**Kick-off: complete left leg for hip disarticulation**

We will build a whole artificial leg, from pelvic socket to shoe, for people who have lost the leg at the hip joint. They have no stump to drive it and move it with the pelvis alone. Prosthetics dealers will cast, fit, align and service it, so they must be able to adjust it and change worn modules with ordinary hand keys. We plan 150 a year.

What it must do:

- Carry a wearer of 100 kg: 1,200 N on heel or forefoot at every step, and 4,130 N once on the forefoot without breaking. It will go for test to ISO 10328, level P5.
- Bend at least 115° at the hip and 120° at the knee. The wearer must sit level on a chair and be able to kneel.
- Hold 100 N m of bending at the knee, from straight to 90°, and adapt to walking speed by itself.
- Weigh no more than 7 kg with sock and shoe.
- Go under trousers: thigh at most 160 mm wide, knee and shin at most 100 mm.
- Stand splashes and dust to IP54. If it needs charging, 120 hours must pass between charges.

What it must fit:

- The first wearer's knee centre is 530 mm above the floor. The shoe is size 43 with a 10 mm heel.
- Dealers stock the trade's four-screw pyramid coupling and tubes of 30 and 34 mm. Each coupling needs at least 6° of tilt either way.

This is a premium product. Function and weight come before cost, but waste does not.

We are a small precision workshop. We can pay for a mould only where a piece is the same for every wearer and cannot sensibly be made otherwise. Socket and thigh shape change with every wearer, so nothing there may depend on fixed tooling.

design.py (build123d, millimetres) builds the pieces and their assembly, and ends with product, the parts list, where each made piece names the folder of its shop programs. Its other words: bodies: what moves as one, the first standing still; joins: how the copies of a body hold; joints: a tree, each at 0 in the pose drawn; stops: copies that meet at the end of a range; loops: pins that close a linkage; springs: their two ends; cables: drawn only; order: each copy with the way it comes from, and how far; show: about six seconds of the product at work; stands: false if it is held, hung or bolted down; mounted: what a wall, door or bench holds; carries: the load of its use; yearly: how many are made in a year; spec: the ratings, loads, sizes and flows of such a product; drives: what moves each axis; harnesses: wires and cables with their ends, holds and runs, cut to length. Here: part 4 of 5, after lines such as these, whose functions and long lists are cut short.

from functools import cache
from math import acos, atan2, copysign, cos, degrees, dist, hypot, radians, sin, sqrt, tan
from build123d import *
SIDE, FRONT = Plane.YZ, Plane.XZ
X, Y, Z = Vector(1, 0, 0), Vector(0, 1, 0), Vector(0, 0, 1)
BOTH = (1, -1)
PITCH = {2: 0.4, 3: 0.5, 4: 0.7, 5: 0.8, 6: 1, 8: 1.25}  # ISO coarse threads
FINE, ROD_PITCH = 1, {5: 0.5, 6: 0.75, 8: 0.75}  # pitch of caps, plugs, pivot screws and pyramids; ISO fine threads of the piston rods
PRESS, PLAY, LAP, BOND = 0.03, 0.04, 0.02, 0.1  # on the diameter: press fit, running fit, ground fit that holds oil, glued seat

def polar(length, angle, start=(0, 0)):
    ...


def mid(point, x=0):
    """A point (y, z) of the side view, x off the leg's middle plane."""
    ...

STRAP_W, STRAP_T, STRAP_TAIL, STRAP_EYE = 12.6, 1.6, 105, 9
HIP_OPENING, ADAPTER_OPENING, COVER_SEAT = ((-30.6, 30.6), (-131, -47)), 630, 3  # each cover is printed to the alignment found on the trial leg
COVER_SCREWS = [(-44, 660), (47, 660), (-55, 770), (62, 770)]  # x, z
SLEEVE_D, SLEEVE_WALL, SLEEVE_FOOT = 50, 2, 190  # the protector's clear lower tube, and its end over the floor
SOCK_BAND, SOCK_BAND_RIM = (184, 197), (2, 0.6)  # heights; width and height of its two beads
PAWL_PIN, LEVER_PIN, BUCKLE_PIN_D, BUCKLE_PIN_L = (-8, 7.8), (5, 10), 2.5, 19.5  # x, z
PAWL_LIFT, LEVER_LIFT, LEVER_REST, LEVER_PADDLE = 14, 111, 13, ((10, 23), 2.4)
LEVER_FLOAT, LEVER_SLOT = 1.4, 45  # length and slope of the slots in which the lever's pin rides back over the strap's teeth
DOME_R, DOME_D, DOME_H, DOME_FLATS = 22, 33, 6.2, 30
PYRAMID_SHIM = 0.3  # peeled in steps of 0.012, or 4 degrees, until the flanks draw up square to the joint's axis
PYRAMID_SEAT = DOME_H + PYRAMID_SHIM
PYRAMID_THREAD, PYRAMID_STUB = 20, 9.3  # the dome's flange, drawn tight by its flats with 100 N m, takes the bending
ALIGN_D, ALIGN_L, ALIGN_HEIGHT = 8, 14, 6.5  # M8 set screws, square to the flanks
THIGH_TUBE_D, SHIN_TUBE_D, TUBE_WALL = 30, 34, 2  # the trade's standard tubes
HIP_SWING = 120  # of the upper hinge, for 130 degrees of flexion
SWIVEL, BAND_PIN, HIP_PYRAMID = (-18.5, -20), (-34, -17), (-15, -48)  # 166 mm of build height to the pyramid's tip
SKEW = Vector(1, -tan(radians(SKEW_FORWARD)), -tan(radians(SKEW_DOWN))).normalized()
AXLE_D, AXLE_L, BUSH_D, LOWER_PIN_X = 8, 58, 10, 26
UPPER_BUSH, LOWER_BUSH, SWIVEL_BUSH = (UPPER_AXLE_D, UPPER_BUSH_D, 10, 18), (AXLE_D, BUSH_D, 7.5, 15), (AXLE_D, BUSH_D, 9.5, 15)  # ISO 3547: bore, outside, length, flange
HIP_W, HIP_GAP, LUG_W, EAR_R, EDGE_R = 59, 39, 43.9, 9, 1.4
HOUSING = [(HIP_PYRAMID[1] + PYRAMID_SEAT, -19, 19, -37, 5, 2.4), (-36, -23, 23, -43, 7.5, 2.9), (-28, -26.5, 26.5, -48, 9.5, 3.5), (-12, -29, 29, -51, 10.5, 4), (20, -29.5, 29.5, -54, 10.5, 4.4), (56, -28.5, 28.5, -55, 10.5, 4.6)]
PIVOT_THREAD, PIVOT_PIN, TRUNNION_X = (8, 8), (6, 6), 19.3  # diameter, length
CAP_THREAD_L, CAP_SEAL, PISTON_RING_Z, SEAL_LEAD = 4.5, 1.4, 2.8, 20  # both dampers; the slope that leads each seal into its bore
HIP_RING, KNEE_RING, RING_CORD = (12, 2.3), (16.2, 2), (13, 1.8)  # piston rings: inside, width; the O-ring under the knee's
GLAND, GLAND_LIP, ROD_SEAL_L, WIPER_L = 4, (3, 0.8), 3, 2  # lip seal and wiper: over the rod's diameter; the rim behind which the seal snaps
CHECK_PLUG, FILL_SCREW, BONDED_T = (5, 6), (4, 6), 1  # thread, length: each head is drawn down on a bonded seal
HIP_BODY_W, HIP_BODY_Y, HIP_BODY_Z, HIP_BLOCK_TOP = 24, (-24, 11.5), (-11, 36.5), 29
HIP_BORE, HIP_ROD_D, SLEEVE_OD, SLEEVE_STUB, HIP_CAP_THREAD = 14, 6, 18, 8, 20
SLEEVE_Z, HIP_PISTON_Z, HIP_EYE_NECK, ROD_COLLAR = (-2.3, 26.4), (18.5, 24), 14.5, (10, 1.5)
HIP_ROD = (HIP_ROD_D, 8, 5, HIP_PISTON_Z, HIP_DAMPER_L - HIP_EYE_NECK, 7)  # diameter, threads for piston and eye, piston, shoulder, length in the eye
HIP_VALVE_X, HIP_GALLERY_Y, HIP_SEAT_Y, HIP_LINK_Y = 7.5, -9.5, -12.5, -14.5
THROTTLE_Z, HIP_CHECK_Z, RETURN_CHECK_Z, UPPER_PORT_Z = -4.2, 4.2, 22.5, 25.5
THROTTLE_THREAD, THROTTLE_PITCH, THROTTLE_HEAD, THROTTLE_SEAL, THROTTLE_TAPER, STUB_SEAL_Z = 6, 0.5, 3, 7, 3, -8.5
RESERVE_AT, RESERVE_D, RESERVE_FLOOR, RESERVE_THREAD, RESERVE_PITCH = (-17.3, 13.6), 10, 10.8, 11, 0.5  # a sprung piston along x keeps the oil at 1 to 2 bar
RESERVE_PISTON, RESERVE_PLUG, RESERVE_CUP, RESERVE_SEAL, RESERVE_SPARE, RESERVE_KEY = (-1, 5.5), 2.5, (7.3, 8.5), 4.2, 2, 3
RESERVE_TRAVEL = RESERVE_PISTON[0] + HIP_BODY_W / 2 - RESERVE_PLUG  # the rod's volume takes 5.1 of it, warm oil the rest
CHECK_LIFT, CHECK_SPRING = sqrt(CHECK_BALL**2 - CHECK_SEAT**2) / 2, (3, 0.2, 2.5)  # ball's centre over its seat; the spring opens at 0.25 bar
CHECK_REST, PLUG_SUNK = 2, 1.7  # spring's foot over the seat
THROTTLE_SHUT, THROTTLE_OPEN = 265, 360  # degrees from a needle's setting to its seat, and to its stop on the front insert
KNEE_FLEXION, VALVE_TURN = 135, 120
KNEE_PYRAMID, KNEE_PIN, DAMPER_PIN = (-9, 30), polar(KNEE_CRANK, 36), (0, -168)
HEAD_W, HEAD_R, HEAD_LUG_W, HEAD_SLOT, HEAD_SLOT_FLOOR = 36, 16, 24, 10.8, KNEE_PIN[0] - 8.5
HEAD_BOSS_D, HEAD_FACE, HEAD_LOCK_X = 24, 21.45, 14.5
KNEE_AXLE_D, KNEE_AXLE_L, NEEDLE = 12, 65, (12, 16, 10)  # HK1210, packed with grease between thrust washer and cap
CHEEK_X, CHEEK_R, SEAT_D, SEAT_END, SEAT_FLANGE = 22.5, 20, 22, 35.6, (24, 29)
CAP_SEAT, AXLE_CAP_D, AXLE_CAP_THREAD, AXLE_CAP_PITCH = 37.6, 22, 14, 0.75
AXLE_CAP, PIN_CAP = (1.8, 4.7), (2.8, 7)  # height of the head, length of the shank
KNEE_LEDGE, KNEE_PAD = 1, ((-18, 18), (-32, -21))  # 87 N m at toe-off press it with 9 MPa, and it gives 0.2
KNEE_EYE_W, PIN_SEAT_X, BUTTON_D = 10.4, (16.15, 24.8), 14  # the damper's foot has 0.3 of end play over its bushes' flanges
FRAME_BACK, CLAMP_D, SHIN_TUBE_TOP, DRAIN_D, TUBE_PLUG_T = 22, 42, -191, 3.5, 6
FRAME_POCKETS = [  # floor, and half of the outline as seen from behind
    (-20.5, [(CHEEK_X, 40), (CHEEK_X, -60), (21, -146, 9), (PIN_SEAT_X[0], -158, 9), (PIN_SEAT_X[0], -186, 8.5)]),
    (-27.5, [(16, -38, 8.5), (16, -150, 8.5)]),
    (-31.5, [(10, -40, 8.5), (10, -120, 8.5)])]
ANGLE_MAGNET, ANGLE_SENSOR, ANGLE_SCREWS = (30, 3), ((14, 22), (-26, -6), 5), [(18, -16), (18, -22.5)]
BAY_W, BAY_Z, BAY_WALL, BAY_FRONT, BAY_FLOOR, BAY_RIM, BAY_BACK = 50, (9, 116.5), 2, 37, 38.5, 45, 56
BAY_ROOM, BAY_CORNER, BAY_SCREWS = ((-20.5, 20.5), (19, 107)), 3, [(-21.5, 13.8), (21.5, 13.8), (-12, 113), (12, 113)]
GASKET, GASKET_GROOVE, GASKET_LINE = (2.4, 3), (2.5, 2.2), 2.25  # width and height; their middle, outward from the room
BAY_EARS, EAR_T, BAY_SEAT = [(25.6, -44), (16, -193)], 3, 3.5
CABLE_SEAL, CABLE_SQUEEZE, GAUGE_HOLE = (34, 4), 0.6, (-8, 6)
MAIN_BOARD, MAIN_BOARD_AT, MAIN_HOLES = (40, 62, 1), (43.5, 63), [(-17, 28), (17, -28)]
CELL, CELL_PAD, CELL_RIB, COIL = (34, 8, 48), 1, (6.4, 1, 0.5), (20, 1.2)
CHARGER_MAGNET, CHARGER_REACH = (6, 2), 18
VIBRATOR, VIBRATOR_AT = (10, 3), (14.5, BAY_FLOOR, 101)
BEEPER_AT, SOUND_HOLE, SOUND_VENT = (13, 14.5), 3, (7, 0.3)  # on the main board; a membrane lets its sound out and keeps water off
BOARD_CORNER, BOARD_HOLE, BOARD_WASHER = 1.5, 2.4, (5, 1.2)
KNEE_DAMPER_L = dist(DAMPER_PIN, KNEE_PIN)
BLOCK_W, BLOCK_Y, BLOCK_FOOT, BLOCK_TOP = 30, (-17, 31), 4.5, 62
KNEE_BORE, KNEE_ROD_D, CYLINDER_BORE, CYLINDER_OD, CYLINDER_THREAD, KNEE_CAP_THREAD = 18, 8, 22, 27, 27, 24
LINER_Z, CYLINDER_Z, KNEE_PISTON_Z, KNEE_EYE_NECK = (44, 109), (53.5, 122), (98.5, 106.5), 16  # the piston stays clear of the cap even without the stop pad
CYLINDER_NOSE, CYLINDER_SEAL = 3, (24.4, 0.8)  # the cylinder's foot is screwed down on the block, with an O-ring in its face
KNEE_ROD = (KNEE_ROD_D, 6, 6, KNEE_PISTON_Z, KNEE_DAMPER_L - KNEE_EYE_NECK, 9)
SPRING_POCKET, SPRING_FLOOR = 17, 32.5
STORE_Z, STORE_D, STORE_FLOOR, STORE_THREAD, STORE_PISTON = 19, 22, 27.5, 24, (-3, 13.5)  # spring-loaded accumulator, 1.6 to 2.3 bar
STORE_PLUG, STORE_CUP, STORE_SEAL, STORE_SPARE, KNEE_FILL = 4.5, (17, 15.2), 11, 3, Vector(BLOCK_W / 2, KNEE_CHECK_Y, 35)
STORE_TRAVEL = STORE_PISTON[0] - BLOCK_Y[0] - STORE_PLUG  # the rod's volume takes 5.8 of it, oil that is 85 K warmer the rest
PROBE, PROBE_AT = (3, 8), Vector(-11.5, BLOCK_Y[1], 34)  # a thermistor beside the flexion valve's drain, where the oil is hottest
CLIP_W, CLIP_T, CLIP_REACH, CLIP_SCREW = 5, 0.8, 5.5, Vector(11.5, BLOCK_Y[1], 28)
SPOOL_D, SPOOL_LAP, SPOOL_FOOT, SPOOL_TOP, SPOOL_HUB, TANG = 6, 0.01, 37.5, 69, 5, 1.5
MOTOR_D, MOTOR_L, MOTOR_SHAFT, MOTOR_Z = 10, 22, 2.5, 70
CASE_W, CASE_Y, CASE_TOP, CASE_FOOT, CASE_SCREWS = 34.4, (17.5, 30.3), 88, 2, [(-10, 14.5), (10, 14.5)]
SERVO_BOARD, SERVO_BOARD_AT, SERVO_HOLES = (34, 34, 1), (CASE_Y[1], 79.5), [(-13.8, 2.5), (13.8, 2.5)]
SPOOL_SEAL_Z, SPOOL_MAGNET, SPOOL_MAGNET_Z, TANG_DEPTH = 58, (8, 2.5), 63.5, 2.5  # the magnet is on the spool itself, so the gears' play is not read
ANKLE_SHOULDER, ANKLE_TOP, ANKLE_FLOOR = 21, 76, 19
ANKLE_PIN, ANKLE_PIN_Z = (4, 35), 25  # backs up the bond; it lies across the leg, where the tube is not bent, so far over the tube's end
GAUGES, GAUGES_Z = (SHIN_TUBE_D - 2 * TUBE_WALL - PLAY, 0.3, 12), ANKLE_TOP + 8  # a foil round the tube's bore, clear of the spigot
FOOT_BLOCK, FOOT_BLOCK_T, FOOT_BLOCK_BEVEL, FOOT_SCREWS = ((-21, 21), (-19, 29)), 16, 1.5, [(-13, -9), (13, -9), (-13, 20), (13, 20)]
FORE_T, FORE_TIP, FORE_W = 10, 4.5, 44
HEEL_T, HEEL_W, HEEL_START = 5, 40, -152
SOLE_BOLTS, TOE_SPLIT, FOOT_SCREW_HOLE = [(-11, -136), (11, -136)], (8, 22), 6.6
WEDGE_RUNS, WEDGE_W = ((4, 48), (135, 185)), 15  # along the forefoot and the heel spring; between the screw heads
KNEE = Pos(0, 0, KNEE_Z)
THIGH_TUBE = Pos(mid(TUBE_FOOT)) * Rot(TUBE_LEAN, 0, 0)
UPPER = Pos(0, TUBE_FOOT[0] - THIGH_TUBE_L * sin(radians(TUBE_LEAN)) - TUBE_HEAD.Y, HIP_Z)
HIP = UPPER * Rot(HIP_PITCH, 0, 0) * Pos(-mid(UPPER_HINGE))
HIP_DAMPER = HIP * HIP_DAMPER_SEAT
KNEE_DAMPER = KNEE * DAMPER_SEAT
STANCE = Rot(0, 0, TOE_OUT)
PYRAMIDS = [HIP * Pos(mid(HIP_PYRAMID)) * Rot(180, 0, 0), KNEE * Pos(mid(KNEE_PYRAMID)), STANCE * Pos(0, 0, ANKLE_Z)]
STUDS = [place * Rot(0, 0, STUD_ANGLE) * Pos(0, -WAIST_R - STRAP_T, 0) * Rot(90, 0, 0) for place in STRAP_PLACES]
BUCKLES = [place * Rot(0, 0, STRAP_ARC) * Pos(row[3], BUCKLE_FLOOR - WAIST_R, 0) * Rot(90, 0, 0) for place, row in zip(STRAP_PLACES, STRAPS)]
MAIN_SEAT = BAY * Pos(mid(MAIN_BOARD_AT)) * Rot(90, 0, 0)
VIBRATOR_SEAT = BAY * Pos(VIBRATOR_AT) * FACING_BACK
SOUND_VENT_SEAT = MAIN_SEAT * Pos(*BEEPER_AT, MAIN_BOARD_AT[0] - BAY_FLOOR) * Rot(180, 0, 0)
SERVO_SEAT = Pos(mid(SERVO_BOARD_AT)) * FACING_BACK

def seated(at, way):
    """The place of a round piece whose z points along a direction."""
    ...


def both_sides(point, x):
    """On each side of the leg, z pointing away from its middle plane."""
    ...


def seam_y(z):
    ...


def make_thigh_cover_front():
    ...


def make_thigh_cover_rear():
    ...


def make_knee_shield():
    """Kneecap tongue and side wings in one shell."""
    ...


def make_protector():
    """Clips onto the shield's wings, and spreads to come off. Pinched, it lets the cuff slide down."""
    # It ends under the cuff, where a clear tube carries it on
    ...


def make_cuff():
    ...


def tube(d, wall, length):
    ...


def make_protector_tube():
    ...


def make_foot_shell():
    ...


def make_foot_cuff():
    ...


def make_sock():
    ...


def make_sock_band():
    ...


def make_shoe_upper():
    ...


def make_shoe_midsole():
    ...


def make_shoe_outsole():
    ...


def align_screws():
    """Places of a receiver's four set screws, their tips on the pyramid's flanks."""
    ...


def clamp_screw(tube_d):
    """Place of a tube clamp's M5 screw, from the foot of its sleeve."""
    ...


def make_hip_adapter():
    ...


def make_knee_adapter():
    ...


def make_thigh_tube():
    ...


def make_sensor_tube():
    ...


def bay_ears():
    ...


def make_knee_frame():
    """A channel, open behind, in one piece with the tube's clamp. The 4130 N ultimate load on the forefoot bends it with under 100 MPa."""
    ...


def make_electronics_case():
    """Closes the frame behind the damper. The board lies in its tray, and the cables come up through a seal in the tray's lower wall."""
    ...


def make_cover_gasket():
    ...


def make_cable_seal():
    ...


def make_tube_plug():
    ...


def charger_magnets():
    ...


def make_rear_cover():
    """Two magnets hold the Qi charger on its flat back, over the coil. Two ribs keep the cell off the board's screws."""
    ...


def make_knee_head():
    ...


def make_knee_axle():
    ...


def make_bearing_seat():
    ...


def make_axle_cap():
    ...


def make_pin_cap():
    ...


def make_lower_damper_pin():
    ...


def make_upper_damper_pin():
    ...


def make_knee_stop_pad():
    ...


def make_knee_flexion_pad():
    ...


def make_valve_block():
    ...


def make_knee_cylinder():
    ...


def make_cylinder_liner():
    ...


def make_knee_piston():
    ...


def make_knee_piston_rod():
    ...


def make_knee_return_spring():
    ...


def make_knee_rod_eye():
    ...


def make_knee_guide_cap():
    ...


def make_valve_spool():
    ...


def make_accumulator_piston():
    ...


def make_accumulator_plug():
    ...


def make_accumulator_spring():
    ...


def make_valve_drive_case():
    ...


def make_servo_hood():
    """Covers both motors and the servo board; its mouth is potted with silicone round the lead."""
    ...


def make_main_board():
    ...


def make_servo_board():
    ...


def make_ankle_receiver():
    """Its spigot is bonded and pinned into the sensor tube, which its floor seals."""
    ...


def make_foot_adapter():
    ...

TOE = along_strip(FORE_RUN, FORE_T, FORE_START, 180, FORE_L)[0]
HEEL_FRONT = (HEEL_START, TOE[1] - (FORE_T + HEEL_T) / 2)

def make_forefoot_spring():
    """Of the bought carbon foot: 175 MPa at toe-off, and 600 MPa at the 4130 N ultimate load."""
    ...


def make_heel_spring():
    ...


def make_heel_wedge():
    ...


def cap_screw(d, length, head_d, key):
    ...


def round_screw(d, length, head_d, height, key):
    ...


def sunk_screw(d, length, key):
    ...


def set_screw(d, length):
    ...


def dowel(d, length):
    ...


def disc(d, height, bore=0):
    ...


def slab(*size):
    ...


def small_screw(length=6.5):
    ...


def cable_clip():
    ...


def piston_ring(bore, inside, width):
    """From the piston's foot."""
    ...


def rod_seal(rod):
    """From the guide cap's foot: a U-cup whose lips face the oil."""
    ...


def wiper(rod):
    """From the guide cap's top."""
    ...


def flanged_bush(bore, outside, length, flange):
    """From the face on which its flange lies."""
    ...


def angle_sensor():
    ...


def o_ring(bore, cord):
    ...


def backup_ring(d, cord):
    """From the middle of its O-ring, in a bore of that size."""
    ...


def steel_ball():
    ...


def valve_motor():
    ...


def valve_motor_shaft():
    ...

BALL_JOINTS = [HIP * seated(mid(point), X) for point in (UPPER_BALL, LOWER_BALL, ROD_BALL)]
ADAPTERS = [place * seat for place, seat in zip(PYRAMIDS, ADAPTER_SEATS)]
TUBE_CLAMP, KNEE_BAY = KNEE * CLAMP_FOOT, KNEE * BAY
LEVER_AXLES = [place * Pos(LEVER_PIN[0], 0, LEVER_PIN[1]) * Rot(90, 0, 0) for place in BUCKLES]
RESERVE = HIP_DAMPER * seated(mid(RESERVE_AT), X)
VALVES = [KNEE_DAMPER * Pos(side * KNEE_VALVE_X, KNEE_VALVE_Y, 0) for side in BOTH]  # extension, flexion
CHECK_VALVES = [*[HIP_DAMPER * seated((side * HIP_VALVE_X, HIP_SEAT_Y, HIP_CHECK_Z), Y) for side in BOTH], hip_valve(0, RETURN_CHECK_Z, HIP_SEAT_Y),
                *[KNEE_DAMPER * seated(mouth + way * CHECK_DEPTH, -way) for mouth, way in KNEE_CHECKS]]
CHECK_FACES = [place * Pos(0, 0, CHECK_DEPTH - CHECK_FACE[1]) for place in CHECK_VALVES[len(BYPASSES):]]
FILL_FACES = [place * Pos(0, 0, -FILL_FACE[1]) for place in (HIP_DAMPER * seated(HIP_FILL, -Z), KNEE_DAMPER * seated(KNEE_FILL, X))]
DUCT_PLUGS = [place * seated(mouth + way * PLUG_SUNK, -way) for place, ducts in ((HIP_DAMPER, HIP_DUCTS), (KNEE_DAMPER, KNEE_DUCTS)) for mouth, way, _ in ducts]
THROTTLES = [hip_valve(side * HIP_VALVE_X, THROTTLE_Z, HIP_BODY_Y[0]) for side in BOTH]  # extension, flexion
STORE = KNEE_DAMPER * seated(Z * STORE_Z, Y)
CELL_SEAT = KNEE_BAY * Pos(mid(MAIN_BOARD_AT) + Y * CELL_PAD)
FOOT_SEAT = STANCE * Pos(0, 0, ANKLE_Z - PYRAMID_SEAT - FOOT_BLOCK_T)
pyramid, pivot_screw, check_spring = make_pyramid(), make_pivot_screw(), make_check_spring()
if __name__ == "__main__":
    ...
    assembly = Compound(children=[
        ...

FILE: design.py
        *[place * disc(7, BONDED_T, 4.5) for place in FILL_FACES],  # Fill seal
        *[place * Pos(0, 0, BONDED_T) * round_screw(*FILL_SCREW, 7.6, 2.2, 2.5) for place in FILL_FACES],  # Fill screw
        *[place * Pos(0, 0, CHECK_LIFT) * steel_ball() for place in CHECK_VALVES],  # Check ball
        *[place * Pos(0, 0, CHECK_REST) * check_spring for place in CHECK_VALVES],  # Check spring
        *[place * disc(9, BONDED_T, 5.7) for place in CHECK_FACES],  # Check plug seal
        *[place * Pos(0, 0, BONDED_T) * round_screw(*CHECK_PLUG, 9.5, 2.75, 3) for place in CHECK_FACES],  # Check plug
        *[place * steel_ball() for place in DUCT_PLUGS],  # Duct ball
        *[place * pyramid for place in PYRAMIDS],  # Pyramid
        *[place * Pos(0, 0, -PYRAMID_SEAT) * disc(DOME_D, PYRAMID_SHIM, PYRAMID_THREAD + 0.2) for place in PYRAMIDS],  # Pyramid shim
        *[place * spot * set_screw(ALIGN_D, ALIGN_L) for place in PYRAMIDS for spot in align_screws()],  # Alignment screw
        PYRAMIDS[0] * make_hip_adapter(),  # Hip adapter-1
        PYRAMIDS[1] * make_knee_adapter(),  # Knee adapter-1
        THIGH_TUBE * make_thigh_tube(),  # Thigh tube-1
        *[place * clamp_screw(THIGH_TUBE_D) * cap_screw(5, 16, 8.5, 4) for place in ADAPTERS],  # Clamp screw
        TUBE_CLAMP * clamp_screw(SHIN_TUBE_D) * cap_screw(5, 16, 8.5, 4),  # Clamp screw-3
        Pos() * make_thigh_cover_front(),  # Thigh cover front-1
        Pos() * make_thigh_cover_rear(),  # Thigh cover rear-1
        *[seated((x, seam_y(z) + COVER_SEAT, z), Y) * round_screw(2.9, 9.5, 5.5, 2.4, 2) for x, z in COVER_SCREWS],  # Cover screw
        KNEE * make_knee_head(),  # Knee head-1
        KNEE * seated((0, 0, 0), X) * make_knee_axle(),  # Knee axle-1
        KNEE * seated((HEAD_LOCK_X, (KNEE_AXLE_D - PLAY) / 2 + 5, 0), Y) * set_screw(4, 5),  # Axle lock screw-3
        KNEE * make_knee_frame(),  # Knee frame-1
        *[KNEE * place * make_bearing_seat() for place in both_sides((0, 0), CHEEK_X)],  # Bearing seat
        *[KNEE * place * disc(NEEDLE[1], NEEDLE[2], NEEDLE[0]) for place in both_sides((0, 0), CHEEK_X)],  # Needle bearing
        *[KNEE * place * disc(SEAT_D - 1, 1, KNEE_AXLE_D + 0.2) for place in both_sides((0, 0), HEAD_FACE)],  # Thrust washer
        *[KNEE * place * make_axle_cap() for place in both_sides((0, 0), CAP_SEAT)],  # Axle cap
        KNEE * Pos(0, 0, KNEE_LEDGE) * make_knee_stop_pad(),  # Knee stop pad-1
        KNEE * Pos(0, -HEAD_R, 0) * FRONT.location * make_knee_flexion_pad(),  # Knee flexion pad-1
        KNEE * seated(X * HEAD_W / 2, X) * disc(*ANGLE_MAGNET, HEAD_BOSS_D + BOND),  # Angle magnet-1
        KNEE * Pos(0, FRAME_POCKETS[0][0], 0) * angle_sensor(),  # Angle sensor-1
        *[KNEE * seated((x, FRAME_POCKETS[0][0] + ANGLE_SENSOR[2], z), Y) * cap_screw(2, 10, 3.8, 1.5) for x, z in ANGLE_SCREWS],  # Sensor screw
        *[KNEE * place * flanged_bush(*SWIVEL_BUSH) for place in both_sides(DAMPER_PIN, BLOCK_W / 2)],  # Swivel bush
        KNEE * seated(mid(KNEE_PIN, -5), X) * disc(BUSH_D, 10, AXLE_D),  # Knee bush-1
        KNEE * seated(mid(KNEE_PIN), X) * make_upper_damper_pin(),  # Upper damper pin-1
        KNEE * seated(mid(DAMPER_PIN), X) * make_lower_damper_pin(),  # Lower damper pin-1
        *[KNEE * place * make_pin_cap() for place in both_sides(DAMPER_PIN, PIN_SEAT_X[1])],  # Pin cap
        KNEE_DAMPER * make_valve_block(),  # Valve block-1
        KNEE_DAMPER * make_knee_cylinder(),  # Knee cylinder-1
        KNEE_DAMPER * make_cylinder_liner(),  # Cylinder liner-1
        KNEE_DAMPER * make_knee_piston(),  # Knee piston-1
        KNEE_DAMPER * Pos(0, 0, KNEE_PISTON_Z[0]) * piston_ring(KNEE_BORE, *KNEE_RING),  # Knee piston ring-1
        KNEE_DAMPER * Pos(0, 0, KNEE_PISTON_Z[0] + PISTON_RING_Z) * o_ring(*RING_CORD),  # Knee piston seal-1
        KNEE_DAMPER * Pos(0, 0, SPRING_FLOOR) * make_knee_return_spring(),  # Knee return spring-1
        KNEE_DAMPER * make_knee_piston_rod(),  # Knee piston rod-1
        KNEE_DAMPER * Pos(0, 0, KNEE_DAMPER_L) * make_knee_rod_eye(),  # Knee rod eye-1
        KNEE_DAMPER * make_knee_guide_cap(),  # Knee guide cap-1
        KNEE_DAMPER * Pos(0, 0, LINER_Z[1] + 1.5 * CAP_SEAL) * o_ring(19, 1.5),  # Knee cap seal-1
        KNEE_DAMPER * Pos(0, 0, LINER_Z[1] + 1.5 * CAP_SEAL) * backup_ring(CYLINDER_BORE, 1.5),  # Knee cap back-up ring-1
        KNEE_DAMPER * Pos(0, 0, LINER_Z[1]) * rod_seal(KNEE_ROD_D),  # Knee rod seal-1
        KNEE_DAMPER * Pos(0, 0, CYLINDER_Z[1]) * wiper(KNEE_ROD_D),  # Knee wiper-1
        KNEE_DAMPER * Pos(0, 0, CYLINDER_Z[0] + CYLINDER_SEAL[1] / 2) * o_ring(CYLINDER_BORE, 1),  # Cylinder seal-1
        STORE * Pos(0, 0, STORE_PISTON[0]) * make_accumulator_piston(),  # Accumulator piston-1
        STORE * Pos(0, 0, STORE_PISTON[0] + STORE_SEAL) * o_ring(19, 1.5),  # Accumulator seal-1
        STORE * Pos(0, 0, BLOCK_Y[0] + STORE_PLUG) * make_accumulator_spring(),  # Accumulator spring-1
        STORE * Pos(0, 0, BLOCK_Y[0]) * make_accumulator_plug(),  # Accumulator plug-1
        *[place * make_valve_spool() for place in VALVES],  # Valve spool
        *[place * Pos(0, 0, SPOOL_SEAL_Z) * o_ring(4.2, 1) for place in VALVES],  # Spool seal
        *[place * Pos(0, 0, SPOOL_MAGNET_Z) * disc(*SPOOL_MAGNET, SPOOL_HUB) for place in VALVES],  # Valve magnet
        *[place * Pos(0, 0, MOTOR_Z) * valve_motor() for place in VALVES],  # Valve motor
        *[place * Pos(0, 0, MOTOR_Z) * valve_motor_shaft() for place in VALVES],  # Valve motor shaft
        KNEE_DAMPER * make_valve_drive_case(),  # Valve drive case-1
        *[KNEE_DAMPER * Pos(*spot, BLOCK_TOP + CASE_FOOT) * cap_screw(2, 6, 3.8, 1.5) for spot in CASE_SCREWS],  # Case screw
        KNEE_DAMPER * seated(PROBE_AT, -Y) * disc(*PROBE),  # Oil thermistor-1
        KNEE_DAMPER * Pos(CLIP_SCREW) * cable_clip(),  # Cable clip-1
        KNEE_DAMPER * seated(CLIP_SCREW + Y * 2 * CLIP_T, Y) * cap_screw(2, 6, 3.8, 1.5),  # Case screw-3
        KNEE_DAMPER * SERVO_SEAT * make_servo_board(),  # Servo board-1
        KNEE * MAIN_SEAT * make_main_board(),  # Main board-1
        *[KNEE_DAMPER * SERVO_SEAT * Pos(*spot, SERVO_BOARD[2]) * small_screw() for spot in SERVO_HOLES],  # Small screw
        *[KNEE_BAY * seated((x, BAY_RIM + BAY_SEAT, z), Y) * small_screw(9.5) for x, z in BAY_SCREWS],  # Lid screw
        *[KNEE * MAIN_SEAT * seated((*spot, -BOARD_WASHER[1]), -Z) * small_screw() for spot in MAIN_HOLES],  # Small screw
        *[KNEE * MAIN_SEAT * seated((*spot, 0), -Z) * disc(*BOARD_WASHER, BOARD_HOLE) for spot in MAIN_HOLES],  # Board washer
        KNEE_DAMPER * make_servo_hood(),  # Servo hood-1
        KNEE * make_electronics_case(),  # Electronics case-1
        *[KNEE * seated(at + Y * EAR_T, Y) * round_screw(3, 8, 5.7, 1.65, 2) for at in bay_ears()],  # Frame screw
        KNEE_BAY * Pos(0, 0, BAY_ROOM[1][0] - CABLE_SEAL[1]) * make_cable_seal(),  # Cable seal-1
        KNEE_BAY * Pos(0, BAY_RIM + GASKET_GROOVE[1], 0) * Rot(90, 0, 0) * make_cover_gasket(),  # Cover gasket-1
        KNEE * VIBRATOR_SEAT * disc(*VIBRATOR),  # Vibrator-1
        KNEE * SOUND_VENT_SEAT * disc(*SOUND_VENT),  # Sound vent-1
        CELL_SEAT * Pos(0, -CELL_PAD, 0) * slab(CELL[0] - 4, CELL_PAD, CELL[2] - 4),  # Anti-rattle pad-1
        CELL_SEAT * slab(*CELL),  # Battery-1
        CELL_SEAT * seated(Y * CELL[1], Y) * disc(*COIL),  # Charging coil-1
        KNEE_BAY * make_rear_cover(),  # Rear cover-1
        *[KNEE_BAY * seated(at, -Y) * disc(*CHARGER_MAGNET) for at in charger_magnets()],  # Charger magnet
        KNEE * make_knee_shield(),  # Knee shield-1
        KNEE * make_protector(),  # Protector-1
        KNEE * make_cuff(),  # Cuff-1
        Pos(0, 0, SLEEVE_FOOT) * make_protector_tube(),  # Protector tube-1
        PYRAMIDS[2] * Pos(0, 0, ANKLE_SHOULDER) * make_sensor_tube(),  # Sensor tube-1
        KNEE * Pos(0, 0, SHIN_TUBE_TOP - TUBE_PLUG_T) * make_tube_plug(),  # Tube plug-1
        PYRAMIDS[2] * make_ankle_receiver(),  # Ankle receiver-1
        PYRAMIDS[2] * seated((-ANKLE_PIN[1] / 2, 0, ANKLE_SHOULDER + ANKLE_PIN_Z), X) * dowel(*ANKLE_PIN),  # Ankle pin-1
        PYRAMIDS[2] * Pos(0, 0, GAUGES_Z) * tube(*GAUGES),  # Strain gauges-1
        FOOT_SEAT * make_foot_adapter(),  # Foot adapter-1
        STANCE * make_forefoot_spring(),  # Forefoot spring-1
        STANCE * make_heel_spring(),  # Heel spring-1
        STANCE * Pos(-WEDGE_W / 2, 0, 0) * SIDE.location * make_heel_wedge(),  # Heel wedge-1
        *[FOOT_SEAT * seated((*spot, -FORE_T), -Z) * round_screw(6, 25, 10.5, 3.3, 4) for spot in FOOT_SCREWS],  # Foot screw
        *[STANCE * seated((*spot, HEEL_FRONT[1] - HEEL_T / 2), -Z) * sunk_screw(5, 10, 3) for spot in SOLE_BOLTS],  # Sole screw
        STANCE * make_foot_shell(),  # Foot shell-1
        STANCE * make_foot_cuff(),  # Foot cuff-1
        STANCE * make_sock(),  # Sock-1
        Pos(0, 0, SOCK_BAND[0]) * make_sock_band(),  # Sock band-1
        STANCE * make_shoe_upper(),  # Shoe upper-1
        STANCE * make_shoe_midsole(),  # Shoe midsole-1
        STANCE * make_shoe_outsole(),  # Shoe outsole-1
    ])


# ======== The product


def at(place, *point):
    return [round(v, 4) for v in (place * Pos(*point)).position]


def toward(place, direction=Z):
    return [round(v, 6) for v in (place * Pos(direction)).position - place.position]


def some(name, first, last=None):
    return [f"{name}-{k}" for k in (range(first, last + 1) if last else range(1, first + 1))]


def one(*names):
    return [name if name[-1].isdigit() or name[0] == "@" else f"{name}-1" for name in names]


def made(material, finish, *names):
    return {name: {"folder": name.lower().replace(" ", "_"), "material": material, "finish": finish} for name in names}


def unit(description, material, finish, grams):
    return {"bought": description, "material": material, "finish": finish, "grams": grams}


def thread(male, d, start, length, way=Z, pitch=None):
    start = Z * start if isinstance(start, (int, float)) else Vector(start)
    return {"male": male, "d": d, "pitch": pitch or PITCH.get(d, FINE), "from": at(WORLD, start), "to": at(WORLD, start + way * length)}


def joined(how, host, *guests):
    return [[*one(guest, host), how] for guest in guests]


def put(names, place=None, direction=Z, travel=40):
    step = {"put": one(*([names] if isinstance(names, str) else names))}
    return step if place is None else {**step, "from": toward(place, direction), "travel": travel}


def pair(name, place, first=1, direction=X, travel=30):
    """Two copies, one from each side."""
    return [put(f"{name}-{first + k}", place, direction * side, travel) for k, side in enumerate(BOTH)]


def stretched(*names):
    return {"put": one(*names), "in_place": "opened"}


def group(name, *steps):
    return {"group": name, "steps": list(steps)}


def joint(name, kind, on, moves, place, direction=Z, **more):
    return {"name": name, "type": kind, "on": on, "moves": moves, "at": at(place), "axis": toward(place, direction), **more}


def spring(copy, first, second, place, length):
    return {"copy": copy, "from": [first, at(place)], "to": [second, at(place, 0, 0, length)]}


WORLD, RODS = Pos(), (("Hip", HIP_ROD_D), ("Knee", KNEE_ROD_D))
TITANIUM, CHAMPAGNE, GRAPHITE, IVORY = "titanium", "#a9a597 paint", "#57534b paint", "#e4e5df paint"

PIECES = {
    **made("cast epoxy", "#15130f paint", "Pelvic frame"),
    **made("silicone", "#d3d7da rubber", "Liner"),
    **made("leather", "#141313 leather", "Belt"),
    **made("PA12", "black plastic", "Toothed strap", "Buckle base", "Buckle pawl", "Buckle lever", "Valve drive case", "Servo hood"),
    **made("stainless steel 304", "stainless steel", "Lamination plate", "Mount block"),
    **made("stainless steel 303", "stainless steel", "Strap stud", "Throttle needle", "Bypass seat", "Valve spool", "Pin cap", "Ported sleeve"),
    **made("titanium grade 5", TITANIUM, "Upper part", "Front link", "Hip adapter", "Knee adapter", "Ankle receiver"),
    **made("aluminium 7075-T6", "aluminium", "Rear link", "Hip housing", "Knee head", "Bearing seat", "Axle cap", "Valve block", "Knee cylinder",
           "Accumulator piston", "Accumulator plug", "Reserve piston", "Reserve plug", "Thigh tube", "Sensor tube", "Foot adapter"),
    **made("aluminium 7075-T6", "black anodised aluminium", "Hip damper body"),
    **made("aluminium 7075-T6", GRAPHITE, "Knee frame"),
    **made("stainless steel 420", "stainless steel", "Hip axle", "Lower hip axle", "Pivot screw", "Upper ball pin", "Lower ball pin", "Rod ball pin", "Upper ball sleeve", "Lower ball sleeve",
           "Rod ball sleeve", "Upper damper pin", "Lower damper pin", "Hip piston rod", "Knee piston rod", "Hip rod eye", "Knee rod eye", "Pyramid", "Cylinder liner"),
    **made("bearing steel 100Cr6", "steel", "Knee axle"),
    **made("phosphor bronze", "bronze", "Hip piston", "Knee piston", "Hip guide cap", "Knee guide cap"),
    **made("rubber", "#c79a4a rubber", "Heel wedge"),
    **made("TPU", "#c79a4a rubber", "Knee stop pad", "Knee flexion pad"),  # 55 Shore D
    **made("rubber EPDM", "black rubber", "Cable seal", "Tube plug"),  # 40 Shore A
    **made("foam", "black foam", "Foot cuff", "Cover gasket"),  # the gasket is soft closed-cell EPDM
    **made("phenolic laminate", "#2a2018 plastic", "Hip stop pad", "Flexion stop"),
    **made("PA12", "#1a2cb4 plastic", "Front insert"),
    **made("PA12", IVORY, "Thigh cover front", "Thigh cover rear"),
    **made("PA12", GRAPHITE, "Electronics case", "Rear cover"),
    **made("PA12", CHAMPAGNE, "Knee shield", "Cuff"),
    **made("PC", "clear", "Protector", "Protector tube"),
    **made("rubber", "#d9b08c rubber", "Foot shell"),
    **made("stainless steel 304", "stainless steel", "Pawl spring", "Check spring", "Reserve spring", "Accumulator spring"),
    **made("stainless spring steel 301", "stainless steel", "Lever spring"),
    **made("spring steel", "steel", "Knee return spring"),  # a compression spring of music wire, in the oil
    **made("FR4", "green", "Main board", "Servo board"),

    **{name: {"bought": size, "finish": "stainless steel"} for name, size in {
        "Belt rivet": "RIVET 4x7", "Stud screw": "ISO7380 M3x4", "Buckle pin": "RIVET 2.5x19.5", "Frame screw": "ISO7380 M3x8", "Sensor screw": "ISO4762 M2x10",
        "Buckle screw": "ISO10642 M3x6", "Mount dowel": "ISO2338 8x16", "Mounting washer": "ISO7089 M8",
        "Axle lock screw": "ISO4026 M4x5", "Fill screw": "ISO7380 M4x6", "Check plug": "ISO7380 M5x6", "Case screw": "ISO4762 M2x6", "Cover screw": "TAPPING 2.9x9.5",
        "Small screw": "TAPPING 2.2x6.5", "Lid screw": "TAPPING 2.2x9.5", "Ankle pin": "ISO2338 4x35",
        "Foot screw": "ISO7380 M6x25", "Sole screw": "ISO10642 M5x10", "Check ball": "BALL 3", "Duct ball": "BALL 3"}.items()},
    **{name: {"bought": size, "finish": "zinc steel"} for name, size in {  # high-tensile, drawn to 25, 15 and 10 N m on dry faces
        "Mounting screw": "ISO7380 M8x20", "Alignment screw": "ISO4026 M8x14", "Clamp screw": "ISO4762 M5x16"}.items()},
    **{name: {"bought": size} for name, size in {
        "Buckle insert": "INSERT M3x4", "Charger magnet": "MAGNET 6x2", "Hip cap seal": "ORING 16x1", "Hip shaft seal": "ORING 6x1", "Needle seal": "ORING 2.5x1", "Knee cap seal": "ORING 19x1.5",
        "Reserve seal": "ORING 8x1", "Spool seal": "ORING 4.2x1", "Cylinder seal": "ORING 22x1", "Accumulator seal": "ORING 19x1.5", "Knee piston seal": "ORING 13x1.8"}.items()},
    **{f"Link bearing {part}": unit("spherical plain bearing GE10 C", "steel", "steel", 6) for part in ("ring", "ball")},
    **{f"Rod bearing {part}": unit("spherical plain bearing GE6 C", "steel", "steel", 2) for part in ("ring", "ball")},
    "Stud washer": unit("large washer 3.2 x 12 x 1", "stainless steel 304", "stainless steel", 0.8),
    "Spring band": unit("endless elastic polyurethane belt 5 x 3, 83 Shore A, 122 long inside", "rubber", "#c79a4a rubber", 2.4),
    "Hip piston ring": unit("step-cut piston ring 14 x 12 x 2.3, bearing-grade PEEK", "PEEK", "#b9a98c plastic", 0.12),  # opened over the piston's land with 1% of strain
    "Knee piston ring": unit("glide ring 18 x 16.2 x 2, bronze-filled PTFE, 400 bar", "PTFE", "#6b5238 plastic", 0.3),
    **{f"{name} back-up ring": unit(f"scarf-cut PTFE back-up ring {size}", "PTFE", "white plastic", grams)
       for name, size, grams in (("Hip cap", "16.4 x 18 x 0.8", 0.08), ("Reserve", "8.4 x 10 x 0.8", 0.04), ("Knee cap", "19.6 x 22 x 1", 0.17))},
    "Check plug seal": unit("bonded seal M5, 5.7 x 9 x 1, stainless washer with an NBR lip, 1000 bar", "stainless steel 304", "stainless steel", 0.2),
    "Fill seal": unit("bonded seal M4, 4.5 x 7 x 1, stainless washer with an NBR lip, 1000 bar", "stainless steel 304", "stainless steel", 0.1),
    **{f"{damper} rod seal": unit(f"U-cup lip seal {d} x {d + GLAND} x {ROD_SEAL_L}, polyurethane 94 Shore A, 400 bar", "TPU", "blue rubber", 0.2) for damper, d in RODS},
    **{f"{damper} wiper": unit(f"press-in rod wiper {d} x {d + GLAND} x {WIPER_L}, polyurethane", "TPU", "blue rubber", 0.1) for damper, d in RODS},
    "Upper bush": unit("PTFE-lined flanged bush 10 x 12 x 10, ISO 3547", "steel", "steel", 3.7),
    "Lower bush": unit("PTFE-lined flanged bush 8 x 10 x 7.5, ISO 3547", "steel", "steel", 2.3),
    "Knee bush": unit("PTFE-lined plain bush 8 x 10 x 10, ISO 3547", "steel", "steel", 2),
    "Swivel bush": unit("PTFE-lined flanged bush 8 x 10 x 9.5, ISO 3547", "steel", "steel", 2.7),
    "Pyramid shim": unit("laminated peel shim 20.2 x 33 x 0.3", "stainless steel 304", "stainless steel", 1.3),
    "Angle magnet": unit("bonded ring magnet 30 x 24 x 3, magnetised across", "steel", "black plastic", 4.5),
    "Angle sensor": unit("side-shaft magnetic angle sensor, 12 bit, 3.3 V 0.04 W, potted to IP67, with leads", "PA6", "black plastic", 1.5),
    **{f"{leaf} spring": unit(f"{leaf.lower()} leaf of a low-profile carbon prosthetic foot, size 27, for 100 kg, tested to ISO 10328 P5", "carbon fibre", "#15130f plastic", grams)
       for leaf, grams in (("Forefoot", 110), ("Heel", 62))},
    "Needle bearing": unit("drawn cup needle bearing HK1210", "steel", "steel", 4.6),
    "Thrust washer": unit("PTFE thrust washer 12 x 21 x 1", "PTFE", "white plastic", 0.5),
    "Valve magnet": unit("ring magnet 8 x 5 x 2.5, magnetised across", "steel", "nickel", 0.6),
    "Valve motor": unit("10 mm DC planetary gear motor 3 V 0.3 W, 64:1", "steel", "steel", 9),
    "Valve motor shaft": unit("10 mm DC planetary gear motor 3 V 0.3 W, 64:1", "steel", "steel", 0.3),
    "Oil thermistor": unit("NTC thermistor probe 10 kOhm in a 3 x 8 sleeve, to 150 C, 3.3 V 0.001 W, with leads", "stainless steel 304", "stainless steel", 0.3),
    "Vibrator": unit("coin vibration motor 10 x 3, 3 V 0.2 W", "steel", "steel", 1),
    "Sound vent": unit("self-adhesive acoustic vent 7 x 0.3, water-repellent polyester, IP54", "PET", "black fabric", 0.01),
    "Board washer": unit("nylon washer 2.4 x 5 x 1.2", "PA6", "white plastic", 0.02),
    "Cable clip": unit("nylon P-clip 2.7", "PA6", "black plastic", 0.1),
    "Anti-rattle pad": unit("double-sided foam tape 30 x 44 x 1", "foam", "grey foam", 0.3),
    "Battery": unit("lithium-ion cell 803448, 3.7 V 1500 mAh, with protection and thermistor", "aluminium", "#3f6fb5 plastic", 29),
    "Charging coil": unit("receiver coil 12 uH on ferrite, 20 x 1.2, 5 V 2 W", "copper", "copper", 2),
    "Strain gauges": unit("strain gauge foil, two 1 kOhm full bridges, with leads", "PET", "#b9772a plastic", 0.3),
    "Sock": unit("sock, size 43", "fabric", "#131318 fabric", 22),
    "Sock band": unit("silicone band 13 wide", "silicone", "#aab4ba rubber", 3),
    "Shoe upper": unit("left trainer, size 43", "leather", "#1b1b1c leather", 140),
    "Shoe midsole": unit("left trainer, size 43", "foam", "#f0efe8 foam", 90),
    "Shoe outsole": unit("left trainer, size 43", "rubber", "black rubber", 100),
}

# The dampers are vacuum-filled, the hip with ISO VG 32 oil and the faster knee with VG 15, and their O-rings are NBR; the oil is not drawn
PIECES["Toothed strap"]["flexible"] = PIECES["Lever spring"]["flexible"] = True

MALE, FEMALE = True, False
THREADS = {
    "Pyramid": [thread(MALE, PYRAMID_THREAD, -DOME_H, -PYRAMID_STUB)],
    "Pivot screw": [thread(MALE, PIVOT_THREAD[0], 0, PIVOT_THREAD[1], pitch=FINE)],
    "Hip housing": [thread(FEMALE, PYRAMID_THREAD, (0, HIP_PYRAMID[0], HOUSING[0][0]), PYRAMID_STUB),
                    *[thread(FEMALE, PIVOT_THREAD[0], mid(point, side * HIP_GAP / 2), PIVOT_THREAD[1], X * side, FINE) for point in (SWIVEL, BAND_PIN) for side in BOTH]],
    "Hip damper body": [thread(FEMALE, HIP_CAP_THREAD, HIP_BODY_Z[1], -CAP_THREAD_L),
                        thread(FEMALE, RESERVE_THREAD, mid(RESERVE_AT, -HIP_BODY_W / 2), RESERVE_PLUG, X, RESERVE_PITCH),
                        *[thread(FEMALE, THROTTLE_THREAD, (side * HIP_VALVE_X, HIP_BODY_Y[0], z), THROTTLE_HEAD + 0.8, Y, THROTTLE_PITCH) for side in BOTH for z in (THROTTLE_Z, HIP_CHECK_Z)]],
    **{name: [thread(MALE, THROTTLE_THREAD, 0, -THROTTLE_HEAD, pitch=THROTTLE_PITCH)] for name in ("Throttle needle", "Bypass seat")},
    "Reserve plug": [thread(MALE, RESERVE_THREAD, 0, RESERVE_PLUG, pitch=RESERVE_PITCH)],
    "Hip guide cap": [thread(MALE, HIP_CAP_THREAD, HIP_BODY_Z[1], -CAP_THREAD_L)],
    "Knee guide cap": [thread(MALE, KNEE_CAP_THREAD, CYLINDER_Z[1], -CAP_THREAD_L)],
    "Knee cylinder": [thread(FEMALE, KNEE_CAP_THREAD, CYLINDER_Z[1], -CAP_THREAD_L), thread(MALE, CYLINDER_THREAD, BLOCK_TOP, CYLINDER_Z[0] + CYLINDER_NOSE - BLOCK_TOP)],
    "Valve block": [thread(FEMALE, CYLINDER_THREAD, BLOCK_TOP, CYLINDER_Z[0] + CYLINDER_NOSE - BLOCK_TOP), thread(FEMALE, STORE_THREAD, (0, BLOCK_Y[0], STORE_Z), STORE_PLUG, Y)],
    "Accumulator plug": [thread(MALE, STORE_THREAD, 0, STORE_PLUG)],
    "Knee head": [thread(FEMALE, PYRAMID_THREAD, mid(KNEE_PYRAMID) - Z * PYRAMID_SEAT, -PYRAMID_STUB)],
    "Forefoot spring": [thread(FEMALE, 5, (*spot, TOE[1] - FORE_T / 2), 5.5) for spot in SOLE_BOLTS],
    "Foot adapter": [thread(FEMALE, PYRAMID_THREAD, 0, FOOT_BLOCK_T)],
    "Bearing seat": [thread(FEMALE, AXLE_CAP_THREAD, NEEDLE[2], SEAT_END - CHEEK_X - NEEDLE[2], pitch=AXLE_CAP_PITCH)],
    "Axle cap": [thread(MALE, AXLE_CAP_THREAD, 0, -AXLE_CAP[1], pitch=AXLE_CAP_PITCH)],
    "Lower damper pin": [thread(FEMALE, 5, side * PIN_SEAT_X[1], -side * (PIN_CAP[1] + 1.5)) for side in BOTH],
    "Pin cap": [thread(MALE, 5, 0, -PIN_CAP[1])],
}
for damper, (_, foot_thread, head_thread, (low, high), shoulder, engaged), neck in (("Hip", HIP_ROD, HIP_EYE_NECK), ("Knee", KNEE_ROD, KNEE_EYE_NECK)):
    THREADS[f"{damper} piston rod"] = [thread(MALE, foot_thread, low, high - low, pitch=ROD_PITCH[foot_thread]), thread(MALE, head_thread, shoulder, engaged, pitch=ROD_PITCH[head_thread])]
    THREADS[f"{damper} piston"] = [thread(FEMALE, foot_thread, low, high - low, pitch=ROD_PITCH[foot_thread])]
    THREADS[f"{damper} rod eye"] = [thread(FEMALE, head_thread, -neck, engaged, pitch=ROD_PITCH[head_thread])]
for name, threads in THREADS.items():
    PIECES[name]["threads"] = threads

BODIES = {
    "socket": ["Pelvic frame-1"],
    **{f"pawl {k}": [f"Buckle pawl-{k}"] for k in (1, 2)},
    **{f"lever {k}": [f"Buckle lever-{k}", f"Buckle pin-{2 * k}", f"Lever spring-{k}"] for k in (1, 2)},
    "rear link": one("Rear link", *some("Upper bush", 2), *some("Lower bush", 2)),
    "front link": one("Front link", *some("Link bearing ring", 2), "Rod bearing ball", "Rod ball pin", "Rod ball sleeve", "Hip stop pad"),
    "thigh": one("Hip housing", "Front insert", "Lower hip axle", "Axle lock screw-2", "Link bearing ball-2", "Lower ball pin", "Lower ball sleeve", *some("Pivot screw", 4),
                 *some("Spring band", 2), "Angle magnet", *some("Pyramid", 2), *some("Pyramid shim", 2), *some("Alignment screw", 8), "Hip adapter", "Knee adapter", "Thigh tube", *some("Clamp screw", 2),
                 "Thigh cover front", "Thigh cover rear", *some("Cover screw", 4), "Knee head", "Knee axle", "Axle lock screw-3", "Upper damper pin", *some("Thrust washer", 2)),
    "hip damper": one("Hip damper body", "Hip guide cap", "Hip cap seal", "Hip cap back-up ring", "Hip rod seal", "Hip wiper", "Reserve spring", "Reserve plug", "Fill screw", *some("Check ball", 3),
                      *some("Check spring", 3), *some("Bypass seat", 2), *some("Needle seal", 3, 4), "Check plug", "Check plug seal", "Fill seal", *some("Duct ball", 8)),
    "hip rod": one("Hip piston rod", "Hip piston", "Hip piston ring", "Hip rod eye", "Rod bearing ring"),
    "reserve": one("Reserve piston", "Reserve seal", "Reserve back-up ring"),
    "sleeve": one("Ported sleeve", "Hip shaft seal"),
    **{f"needle {k}": [f"Throttle needle-{k}", f"Needle seal-{k}"] for k in (1, 2)},
    "shin": one("Knee frame", *some("Bearing seat", 2), *some("Needle bearing", 2), *some("Axle cap", 2), "Knee stop pad", "Knee flexion pad", "Clamp screw-3", "Angle sensor",
                *some("Sensor screw", 2), "Ankle pin", *some("Lid screw", 4),
                "Electronics case", *some("Frame screw", 4), "Sound vent", *some("Board washer", 2), "Cable seal", "Cover gasket", *some("Charger magnet", 2), "Tube plug", "Pyramid shim-3",
                "Lower damper pin", *some("Pin cap", 2), "Main board", *some("Small screw", 3, 4), "Vibrator", "Anti-rattle pad", "Battery", "Charging coil",
                "Rear cover", "Knee shield", "Protector", "Cuff", "Protector tube", "Sensor tube", "Ankle receiver", "Strain gauges", "Pyramid-3", *some("Alignment screw", 9, 12),
                "Foot adapter", "Forefoot spring", "Heel spring", "Heel wedge", *some("Foot screw", 4), *some("Sole screw", 2), "Foot shell", "Foot cuff", "Sock", "Sock band",
                "Shoe upper", "Shoe midsole", "Shoe outsole"),
    "knee damper": one("Valve block", *some("Swivel bush", 2), "Knee cylinder", "Cylinder liner", "Knee guide cap", "Knee cap seal", "Knee cap back-up ring", "Knee rod seal", "Knee wiper", "Accumulator spring",
                       "Accumulator plug", *some("Check ball", 4, 5), *some("Check spring", 4, 5), *some("Check plug", 2, 3), *some("Duct ball", 9, 11), *some("Valve motor", 2),
                       *some("Check plug seal", 2, 3), "Fill seal-2", "Knee return spring", "Oil thermistor",
                       "Valve drive case", *some("Case screw", 3), "Cable clip", "Servo board", *some("Small screw", 2), "Servo hood", "Cylinder seal", "Fill screw-2"),
    "knee rod": one("Knee piston rod", "Knee piston", "Knee piston ring", "Knee piston seal", "Knee rod eye", "Knee bush"),
    "accumulator": one("Accumulator piston", "Accumulator seal"),
    **{f"spool {k}": [f"{name}-{k}" for name in ("Valve spool", "Spool seal", "Valve magnet", "Valve motor shaft")] for k in (1, 2)},
}

# Metal press fits go together with retaining compound, and all other screws into metal get thread lock
JOINS = [
    *joined("overmould", "Pelvic frame", "Lamination plate", "Mount block"),  # welded, grit-blasted and laminated in
    *joined("weld", "Lamination plate", "Mount block"),
    *joined("press", "Mount block", "Mount dowel"),  # m6 in H7, shut in between plate and upper part
    *joined("press", "Pelvic frame", "Liner"),  # only nested, its bulge buttoned into the side window
    *joined("glue", "Pelvic frame", *some("Buckle insert", 4)),  # knurled, and potted in epoxy
    *joined("press", "Upper part", "Upper ball pin", "Upper ball sleeve"),
    *joined("press", "Rear link", *some("Upper bush", 2), *some("Lower bush", 2)),
    *joined("press", "Front link", *some("Link bearing ring", 2), "Rod ball pin", "Rod ball sleeve"),
    *joined("press", "Hip housing", "Lower ball pin", "Lower ball sleeve"),
    *joined("glue", "Front link", "Hip stop pad"),
    *joined("glue", "Upper part", "Flexion stop"),
    *joined("glue", "Hip housing", *some("Pivot screw", 4)),  # thread lock
    *joined("snap", "Hip housing", "Front insert"),
    *joined("press", "Hip rod eye", "Rod bearing ring"),
    *[join for damper in ("Hip", "Knee") for join in joined("glue", f"{damper} piston rod", f"{damper} piston", f"{damper} rod eye")],  # thread lock, which seals the piston too
    *joined("glue", "Hip damper body", "Hip guide cap"),  # thread lock keeps the sleeve's end play
    *joined("glue", "Hip damper body", "Reserve plug"),  # thread lock keeps it flush
    *[join for damper, _ in RODS for join in joined("press", f"{damper} guide cap", f"{damper} wiper")],
    *joined("press", "Hip damper body", *some("Duct ball", 8)),  # each mouth is staked over its ball as well
    *joined("clamp", "Thigh tube", "Hip adapter", "Knee adapter", "Thigh cover front", "Thigh cover rear"),
    *joined("press", "Knee frame", *some("Bearing seat", 2)),
    *joined("glue", "Knee frame", "Knee stop pad", "Knee flexion pad"),
    *joined("glue", "Electronics case", "Vibrator", "Sound vent"),
    *joined("glue", "Electronics case", "Cable seal"),  # bedded in silicone that peels off
    *joined("glue", "Rear cover", *some("Charger magnet", 2)),
    *joined("glue", "Main board", "Anti-rattle pad"),
    *[[f"Needle bearing-{k}", f"Bearing seat-{k}", "press"] for k in (1, 2)],
    *joined("press", "Knee head", "Upper damper pin"),
    *joined("glue", "Battery", "Anti-rattle pad", "Charging coil"),  # tape that peels off
    *joined("glue", "Knee head", "Angle magnet"),
    *joined("glue", "Valve block", "Knee cylinder", "Accumulator plug"),  # thread lock
    *joined("glue", "Valve block", "Oil thermistor"),  # heat-conducting epoxy
    *[[f"Pyramid-{k}", host, "glue"] for k, host in enumerate(one("Hip housing", "Knee head", "Foot adapter"), 1)],  # thread lock
    *joined("press", "Valve block", "Cylinder liner", *some("Swivel bush", 2), *some("Duct ball", 9, 11)),
    *joined("press", "Knee rod eye", "Knee bush"),
    *joined("glue", "Valve drive case", *some("Valve motor", 2), "Servo hood"),
    *[[f"Valve magnet-{k}", f"Valve spool-{k}", "glue"] for k in (1, 2)],
    *joined("clamp", "Sensor tube", "Knee frame"),
    *joined("press", "Sensor tube", "Tube plug"),
    *joined("glue", "Sensor tube", "Ankle receiver", "Strain gauges"),
    *joined("press", "Ankle receiver", "Ankle pin"),  # m6 in H7, set while the bond is wet
    *joined("snap", "Protector", "Knee shield", "Cuff"),
    *joined("glue", "Cuff", "Protector tube"),
    *joined("glue", "Heel spring", "Heel wedge"),
    *joined("press", "Protector tube", "Foot cuff"),
    *joined("press", "Sock", "Sock band"),  # the stretched band grips the sock all round
]

JOINTS = [
    joint("hip", "hinge", "socket", "rear link", UPPER, -SKEW, range=[0, HIP_SWING], lifted=True, holds_by="load"),
    joint("lower hinge", "hinge", "rear link", "thigh", HIP, X),
    joint("upper ball", "ball", "socket", "front link", BALL_JOINTS[0]),
    joint("hip damper swivel", "hinge", "thigh", "hip damper", HIP_DAMPER, X),
    joint("hip stroke", "slide", "hip damper", "hip rod", HIP_DAMPER, -Z),
    joint("step length", "hinge", "hip damper", "sleeve", HIP_DAMPER, holds_by=one("Hip shaft seal", "Hip damper body")),
    *[joint(f"{name} throttle", "screw", "hip damper", f"needle {k}", place, pitch=THROTTLE_PITCH, range=[-THROTTLE_SHUT, THROTTLE_OPEN], holds_by=one(f"Needle seal-{k}", "Hip damper body"))
      for k, (name, place) in enumerate(zip(("stance", "swing"), THROTTLES), 1)],
    joint("knee", "hinge", "thigh", "shin", KNEE, X, range=[0, KNEE_FLEXION], lifted=True, holds_by="load"),
    joint("knee damper swivel", "hinge", "shin", "knee damper", KNEE_DAMPER, X),
    joint("knee stroke", "slide", "knee damper", "knee rod", KNEE_DAMPER, -Z),
    joint("reserve", "slide", "hip damper", "reserve", RESERVE, -Z, range=[-RESERVE_SPARE, RESERVE_TRAVEL], holds_by="load"),
    joint("accumulator", "slide", "knee damper", "accumulator", STORE, -Z, range=[-STORE_SPARE, STORE_TRAVEL], holds_by="load"),
    *[joint(f"{name} valve", "hinge", "knee damper", f"spool {k}", place * Pos(0, 0, BLOCK_TOP), range=[0, VALVE_TURN]) for k, (name, place) in enumerate(zip(("extension", "flexion"), VALVES), 1)],
    *[joint(f"release {k}", "hinge", "socket", f"pawl {k}", place * Pos(PAWL_PIN[0], 0, PAWL_PIN[1]), -Y, range=[0, PAWL_LIFT]) for k, place in enumerate(BUCKLES, 1)],
    *[joint(f"ratchet {k}", "turn-slide", "socket", f"lever {k}", place, Vector(polar(1, LEVER_SLOT)), about=toward(place), range={"slide": [0, LEVER_FLOAT], "turn": [0, LEVER_LIFT]})
      for k, place in enumerate(LEVER_AXLES, 1)],
]

SOCKET_STEPS = [
    put("Lamination plate"),
    put("Mount block", WORLD, -Y),
    {"put": one("Pelvic frame"), "in_place": "poured"},
    put("Mount dowel", WORLD, -Y),
    *[put(some("Buckle insert", 2 * k - 1, 2 * k), place) for k, place in enumerate(BUCKLES, 1)],
    put("Belt", WORLD, Z, 150),
    put(some("Belt rivet", 4), WORLD, Y),
    *[step for k, place, anchor in ((2, BUCKLES[1], STUDS[1]), (1, BUCKLES[0], STUDS[0])) for step in (
        put(f"Buckle base-{k}", place), put(some("Buckle screw", 2 * k - 1, 2 * k), place), put(f"Toothed strap-{k}", place, -X, STRAP_TAIL + 10),
        put(f"Strap stud-{k}", anchor), put(f"Stud washer-{k}", anchor, -Z), put(f"Stud screw-{k}", anchor, -Z), put(f"Pawl spring-{k}", place),
        put(f"Lever spring-{k}", place, (Z - X).normalized()), put([f"Buckle pawl-{k}", f"Buckle lever-{k}"], place), put(some("Buckle pin", 2 * k - 1, 2 * k), place, Y, 24))],
    put("Liner", WORLD, -X, 110),
]

HIP_STEPS = [
    group("sleeve", put("Ported sleeve"), stretched("Hip shaft seal")),
    *[group(f"needle {k}", put(f"Throttle needle-{k}"), stretched(f"Needle seal-{k}")) for k in (1, 2)],
    *[group(f"bypass {k}", put(f"Bypass seat-{k}"), stretched(f"Needle seal-{k + 2}")) for k in (1, 2)],
    group("hip cap", put("Hip guide cap"), stretched("Hip cap back-up ring"), stretched("Hip cap seal", "Hip rod seal"), put("Hip wiper", HIP_DAMPER)),
    group("reserve", put("Reserve piston"), stretched("Reserve back-up ring"), stretched("Reserve seal")),
    group("hip rod", put("Hip piston"), stretched("Hip piston ring"), put("Hip piston rod", HIP_DAMPER), put("@hip cap", HIP_DAMPER), put("Hip rod eye", HIP_DAMPER),
          put(["Rod bearing ring", "Rod bearing ball"], HIP, X)),
    group("hip damper", put("Hip damper body"), *[put(f"Duct ball-{k}", place) for k, place in enumerate(DUCT_PLUGS[:8], 1)],
          *[put(name, HIP_DAMPER, -Y) for name in (some("Check spring", 2), some("Check ball", 3), "Check spring-3", "Check plug seal", "Check plug",
                                                  "@bypass 1", "@bypass 2", "@needle 1", "@needle 2")],
          *[put(name, RESERVE, -Z) for name in ("@reserve", "Reserve spring", "Reserve plug")],
          put("@sleeve", HIP_DAMPER, Z, 60), put("@hip rod", HIP_DAMPER), put("Fill seal", HIP_DAMPER, -Z), put("Fill screw", HIP_DAMPER, -Z)),
    group("front link", put("Front link"), put("Hip stop pad", HIP), *[put([f"Link bearing ring-{k}", f"Link bearing ball-{k}"], HIP, X) for k in (1, 2)], put("@hip damper", HIP, Y),
          *pair("Spring band", HIP), put("Rod ball pin", HIP, X), put("Rod ball sleeve", HIP, -X)),
    group("rear link", put("Rear link"), *pair("Lower bush", HIP, direction=-X, travel=15), *pair("Upper bush", WORLD, direction=-SKEW, travel=15)),
    group("hip", put("Hip housing"), put("Pyramid shim-1", HIP, -Z), put("Pyramid-1", HIP, -Z), put("@front link", HIP, Z, 100), *pair("Pivot screw", HIP), *pair("Pivot screw", HIP, 3),
          put("Lower ball pin", HIP, X, 60), put("Lower ball sleeve", HIP, -X), put("@rear link", HIP, Y), put("Lower hip axle", HIP, X, 65), put("Axle lock screw-2", HIP, Y),
          put("Upper part", WORLD, SKEW.cross(Y).normalized(), 30), put("Hip axle-1", WORLD, SKEW, 65), put("Axle lock screw-1", WORLD, Y),
          put("Upper ball pin", HIP, X), put("Upper ball sleeve", HIP, -X), put("Flexion stop", WORLD, -Y), put("Front insert", HIP, -Y)),
]

KNEE_STEPS = [
    group("accumulator", put("Accumulator piston"), stretched("Accumulator seal")),
    *[group(f"spool {k}", put(f"Valve spool-{k}"), stretched(f"Spool seal-{k}"), put(f"Valve magnet-{k}", KNEE_DAMPER)) for k in (1, 2)],
    group("knee cap", put("Knee guide cap"), stretched("Knee cap back-up ring"), stretched("Knee cap seal", "Knee rod seal"), put("Knee wiper", KNEE_DAMPER)),
    group("knee rod", put("Knee piston"), stretched("Knee piston seal"), stretched("Knee piston ring"),  # the glide ring goes on warm over a cone, and is sized in a sleeve
          put("Knee piston rod", KNEE_DAMPER), put("@knee cap", KNEE_DAMPER, Z, 80), put("Knee rod eye", KNEE_DAMPER), put("Knee bush", KNEE, X)),
    group("knee damper", put("Valve block"), *pair("Swivel bush", KNEE), put(some("Duct ball", 9, 10), KNEE_DAMPER, Y), put("Duct ball-11", KNEE_DAMPER),
          *[put(name, place) for k, place in enumerate(CHECK_FACES[1:], 2) for name in (f"Check ball-{k + 2}", f"Check spring-{k + 2}", f"Check plug seal-{k}", f"Check plug-{k}")],
          *[put(name, STORE, -Z) for name in ("@accumulator", "Accumulator spring", "Accumulator plug")],
          *[put(name, KNEE_DAMPER, Z, 70) for name in ("@spool 1", "@spool 2", "Cylinder seal", "Knee cylinder")],
          *[put(name, KNEE_DAMPER, Z, 95) for name in ("Cylinder liner", "Knee return spring", "@knee rod", "Valve drive case", some("Case screw", 2))],
          *[put([f"Valve motor-{k}", f"Valve motor shaft-{k}"], KNEE_DAMPER) for k in (1, 2)],
          *[put(name, KNEE_DAMPER, Y) for name in ("Oil thermistor", "Servo board", some("Small screw", 2), "Cable clip", "Case screw-3")],
          put("Fill seal-2", KNEE, X), put("Fill screw-2", KNEE, X), put("Servo hood", KNEE_DAMPER, Z, 60)),
    group("rear cover", put("Rear cover"), put(some("Charger magnet", 2), KNEE_BAY, Y), put("Cover gasket", KNEE_BAY, -Y)),
    group("knee head", put("Knee head"), put("Pyramid shim-2", WORLD), put("Pyramid-2", WORLD), put("Angle magnet", KNEE, X)),
    *[group(f"seat {k}", put(f"Bearing seat-{k}"), put(f"Needle bearing-{k}", KNEE, -X * side)) for k, side in enumerate(BOTH, 1)],
    group("sensor tube", put("Sensor tube"), put("Strain gauges", WORLD, -Z, 80), put("Ankle receiver", WORLD, -Z, 60), put("Ankle pin", STANCE, X), put("Tube plug", WORLD)),
    group("knee", put("Knee frame"), put("@seat 1", KNEE, X), put("@seat 2", KNEE, -X), put("Knee stop pad", WORLD), put("Knee flexion pad", WORLD, Y, 60),
          put("Angle sensor", WORLD, Y, 60), put(some("Sensor screw", 2), WORLD, Y, 60), put("@sensor tube", WORLD, -Z, 60), put("Clamp screw-3", TUBE_CLAMP, X),
          put("@knee head", WORLD, Z, 60), put(some("Thrust washer", 2), WORLD), put("Knee axle", KNEE, X, 75), put("Axle lock screw-3", WORLD, Y),
          put("@knee damper", WORLD, Y, 80), put("Lower damper pin", KNEE, X, 60), *pair("Pin cap", KNEE), put("Upper damper pin", KNEE, X),
          put("Electronics case", WORLD, Y, 60), put(some("Frame screw", 4), WORLD, Y),
          *[put(names, KNEE_BAY, Y) for names in ("Sound vent", "Vibrator", "Main board", some("Board washer", 2), some("Small screw", 3, 4), "Cable seal", "Anti-rattle pad", "Battery",
                                                  "Charging coil", "@rear cover", some("Lid screw", 4))]),
]


def aligned(number):
    return [put(f"Alignment screw-{4 * number + k}", PYRAMIDS[number] * spot, Z, 14) for k, spot in enumerate(align_screws(), 1)]


LEG_STEPS = [
    group("foot", put("Foot adapter"), put("Pyramid shim-3", WORLD), put("Pyramid-3", WORLD), put("Forefoot spring", WORLD, -Z), put(some("Foot screw", 4), WORLD, -Z),
          put("Heel spring", WORLD, -Z), put(some("Sole screw", 2), WORLD, -Z), put("Heel wedge", STANCE, Y, 80), stretched("Foot shell")),
    group("leg", put("@hip"), put("Hip adapter", PYRAMIDS[0]), *aligned(0), put("Thigh tube", THIGH_TUBE, -Z), put("Knee adapter", THIGH_TUBE, -Z), *pair("Clamp screw", WORLD),
          put("@knee", WORLD, -Z), *aligned(1), put("Knee shield", WORLD, -Y, 130), *pair("Axle cap", KNEE),
          *[put(name, WORLD, -Z, 420) for name in ("Protector", "Cuff", "Protector tube", "Foot cuff")], put("@foot", WORLD, -Z), *aligned(2),
          put("Thigh cover front", WORLD, -Y, 120), put("Thigh cover rear", WORLD, Y, 100), put(some("Cover screw", 4), WORLD, Y, 70)),
    put("@leg", WORLD, -Y, 150), put("Mounting washer", WORLD, -Y), put("Mounting screw", WORLD, -Y),
    stretched("Sock"), stretched("Sock band"), {"put": one("Shoe upper", "Shoe midsole", "Shoe outsole"), "in_place": "tied"},
]
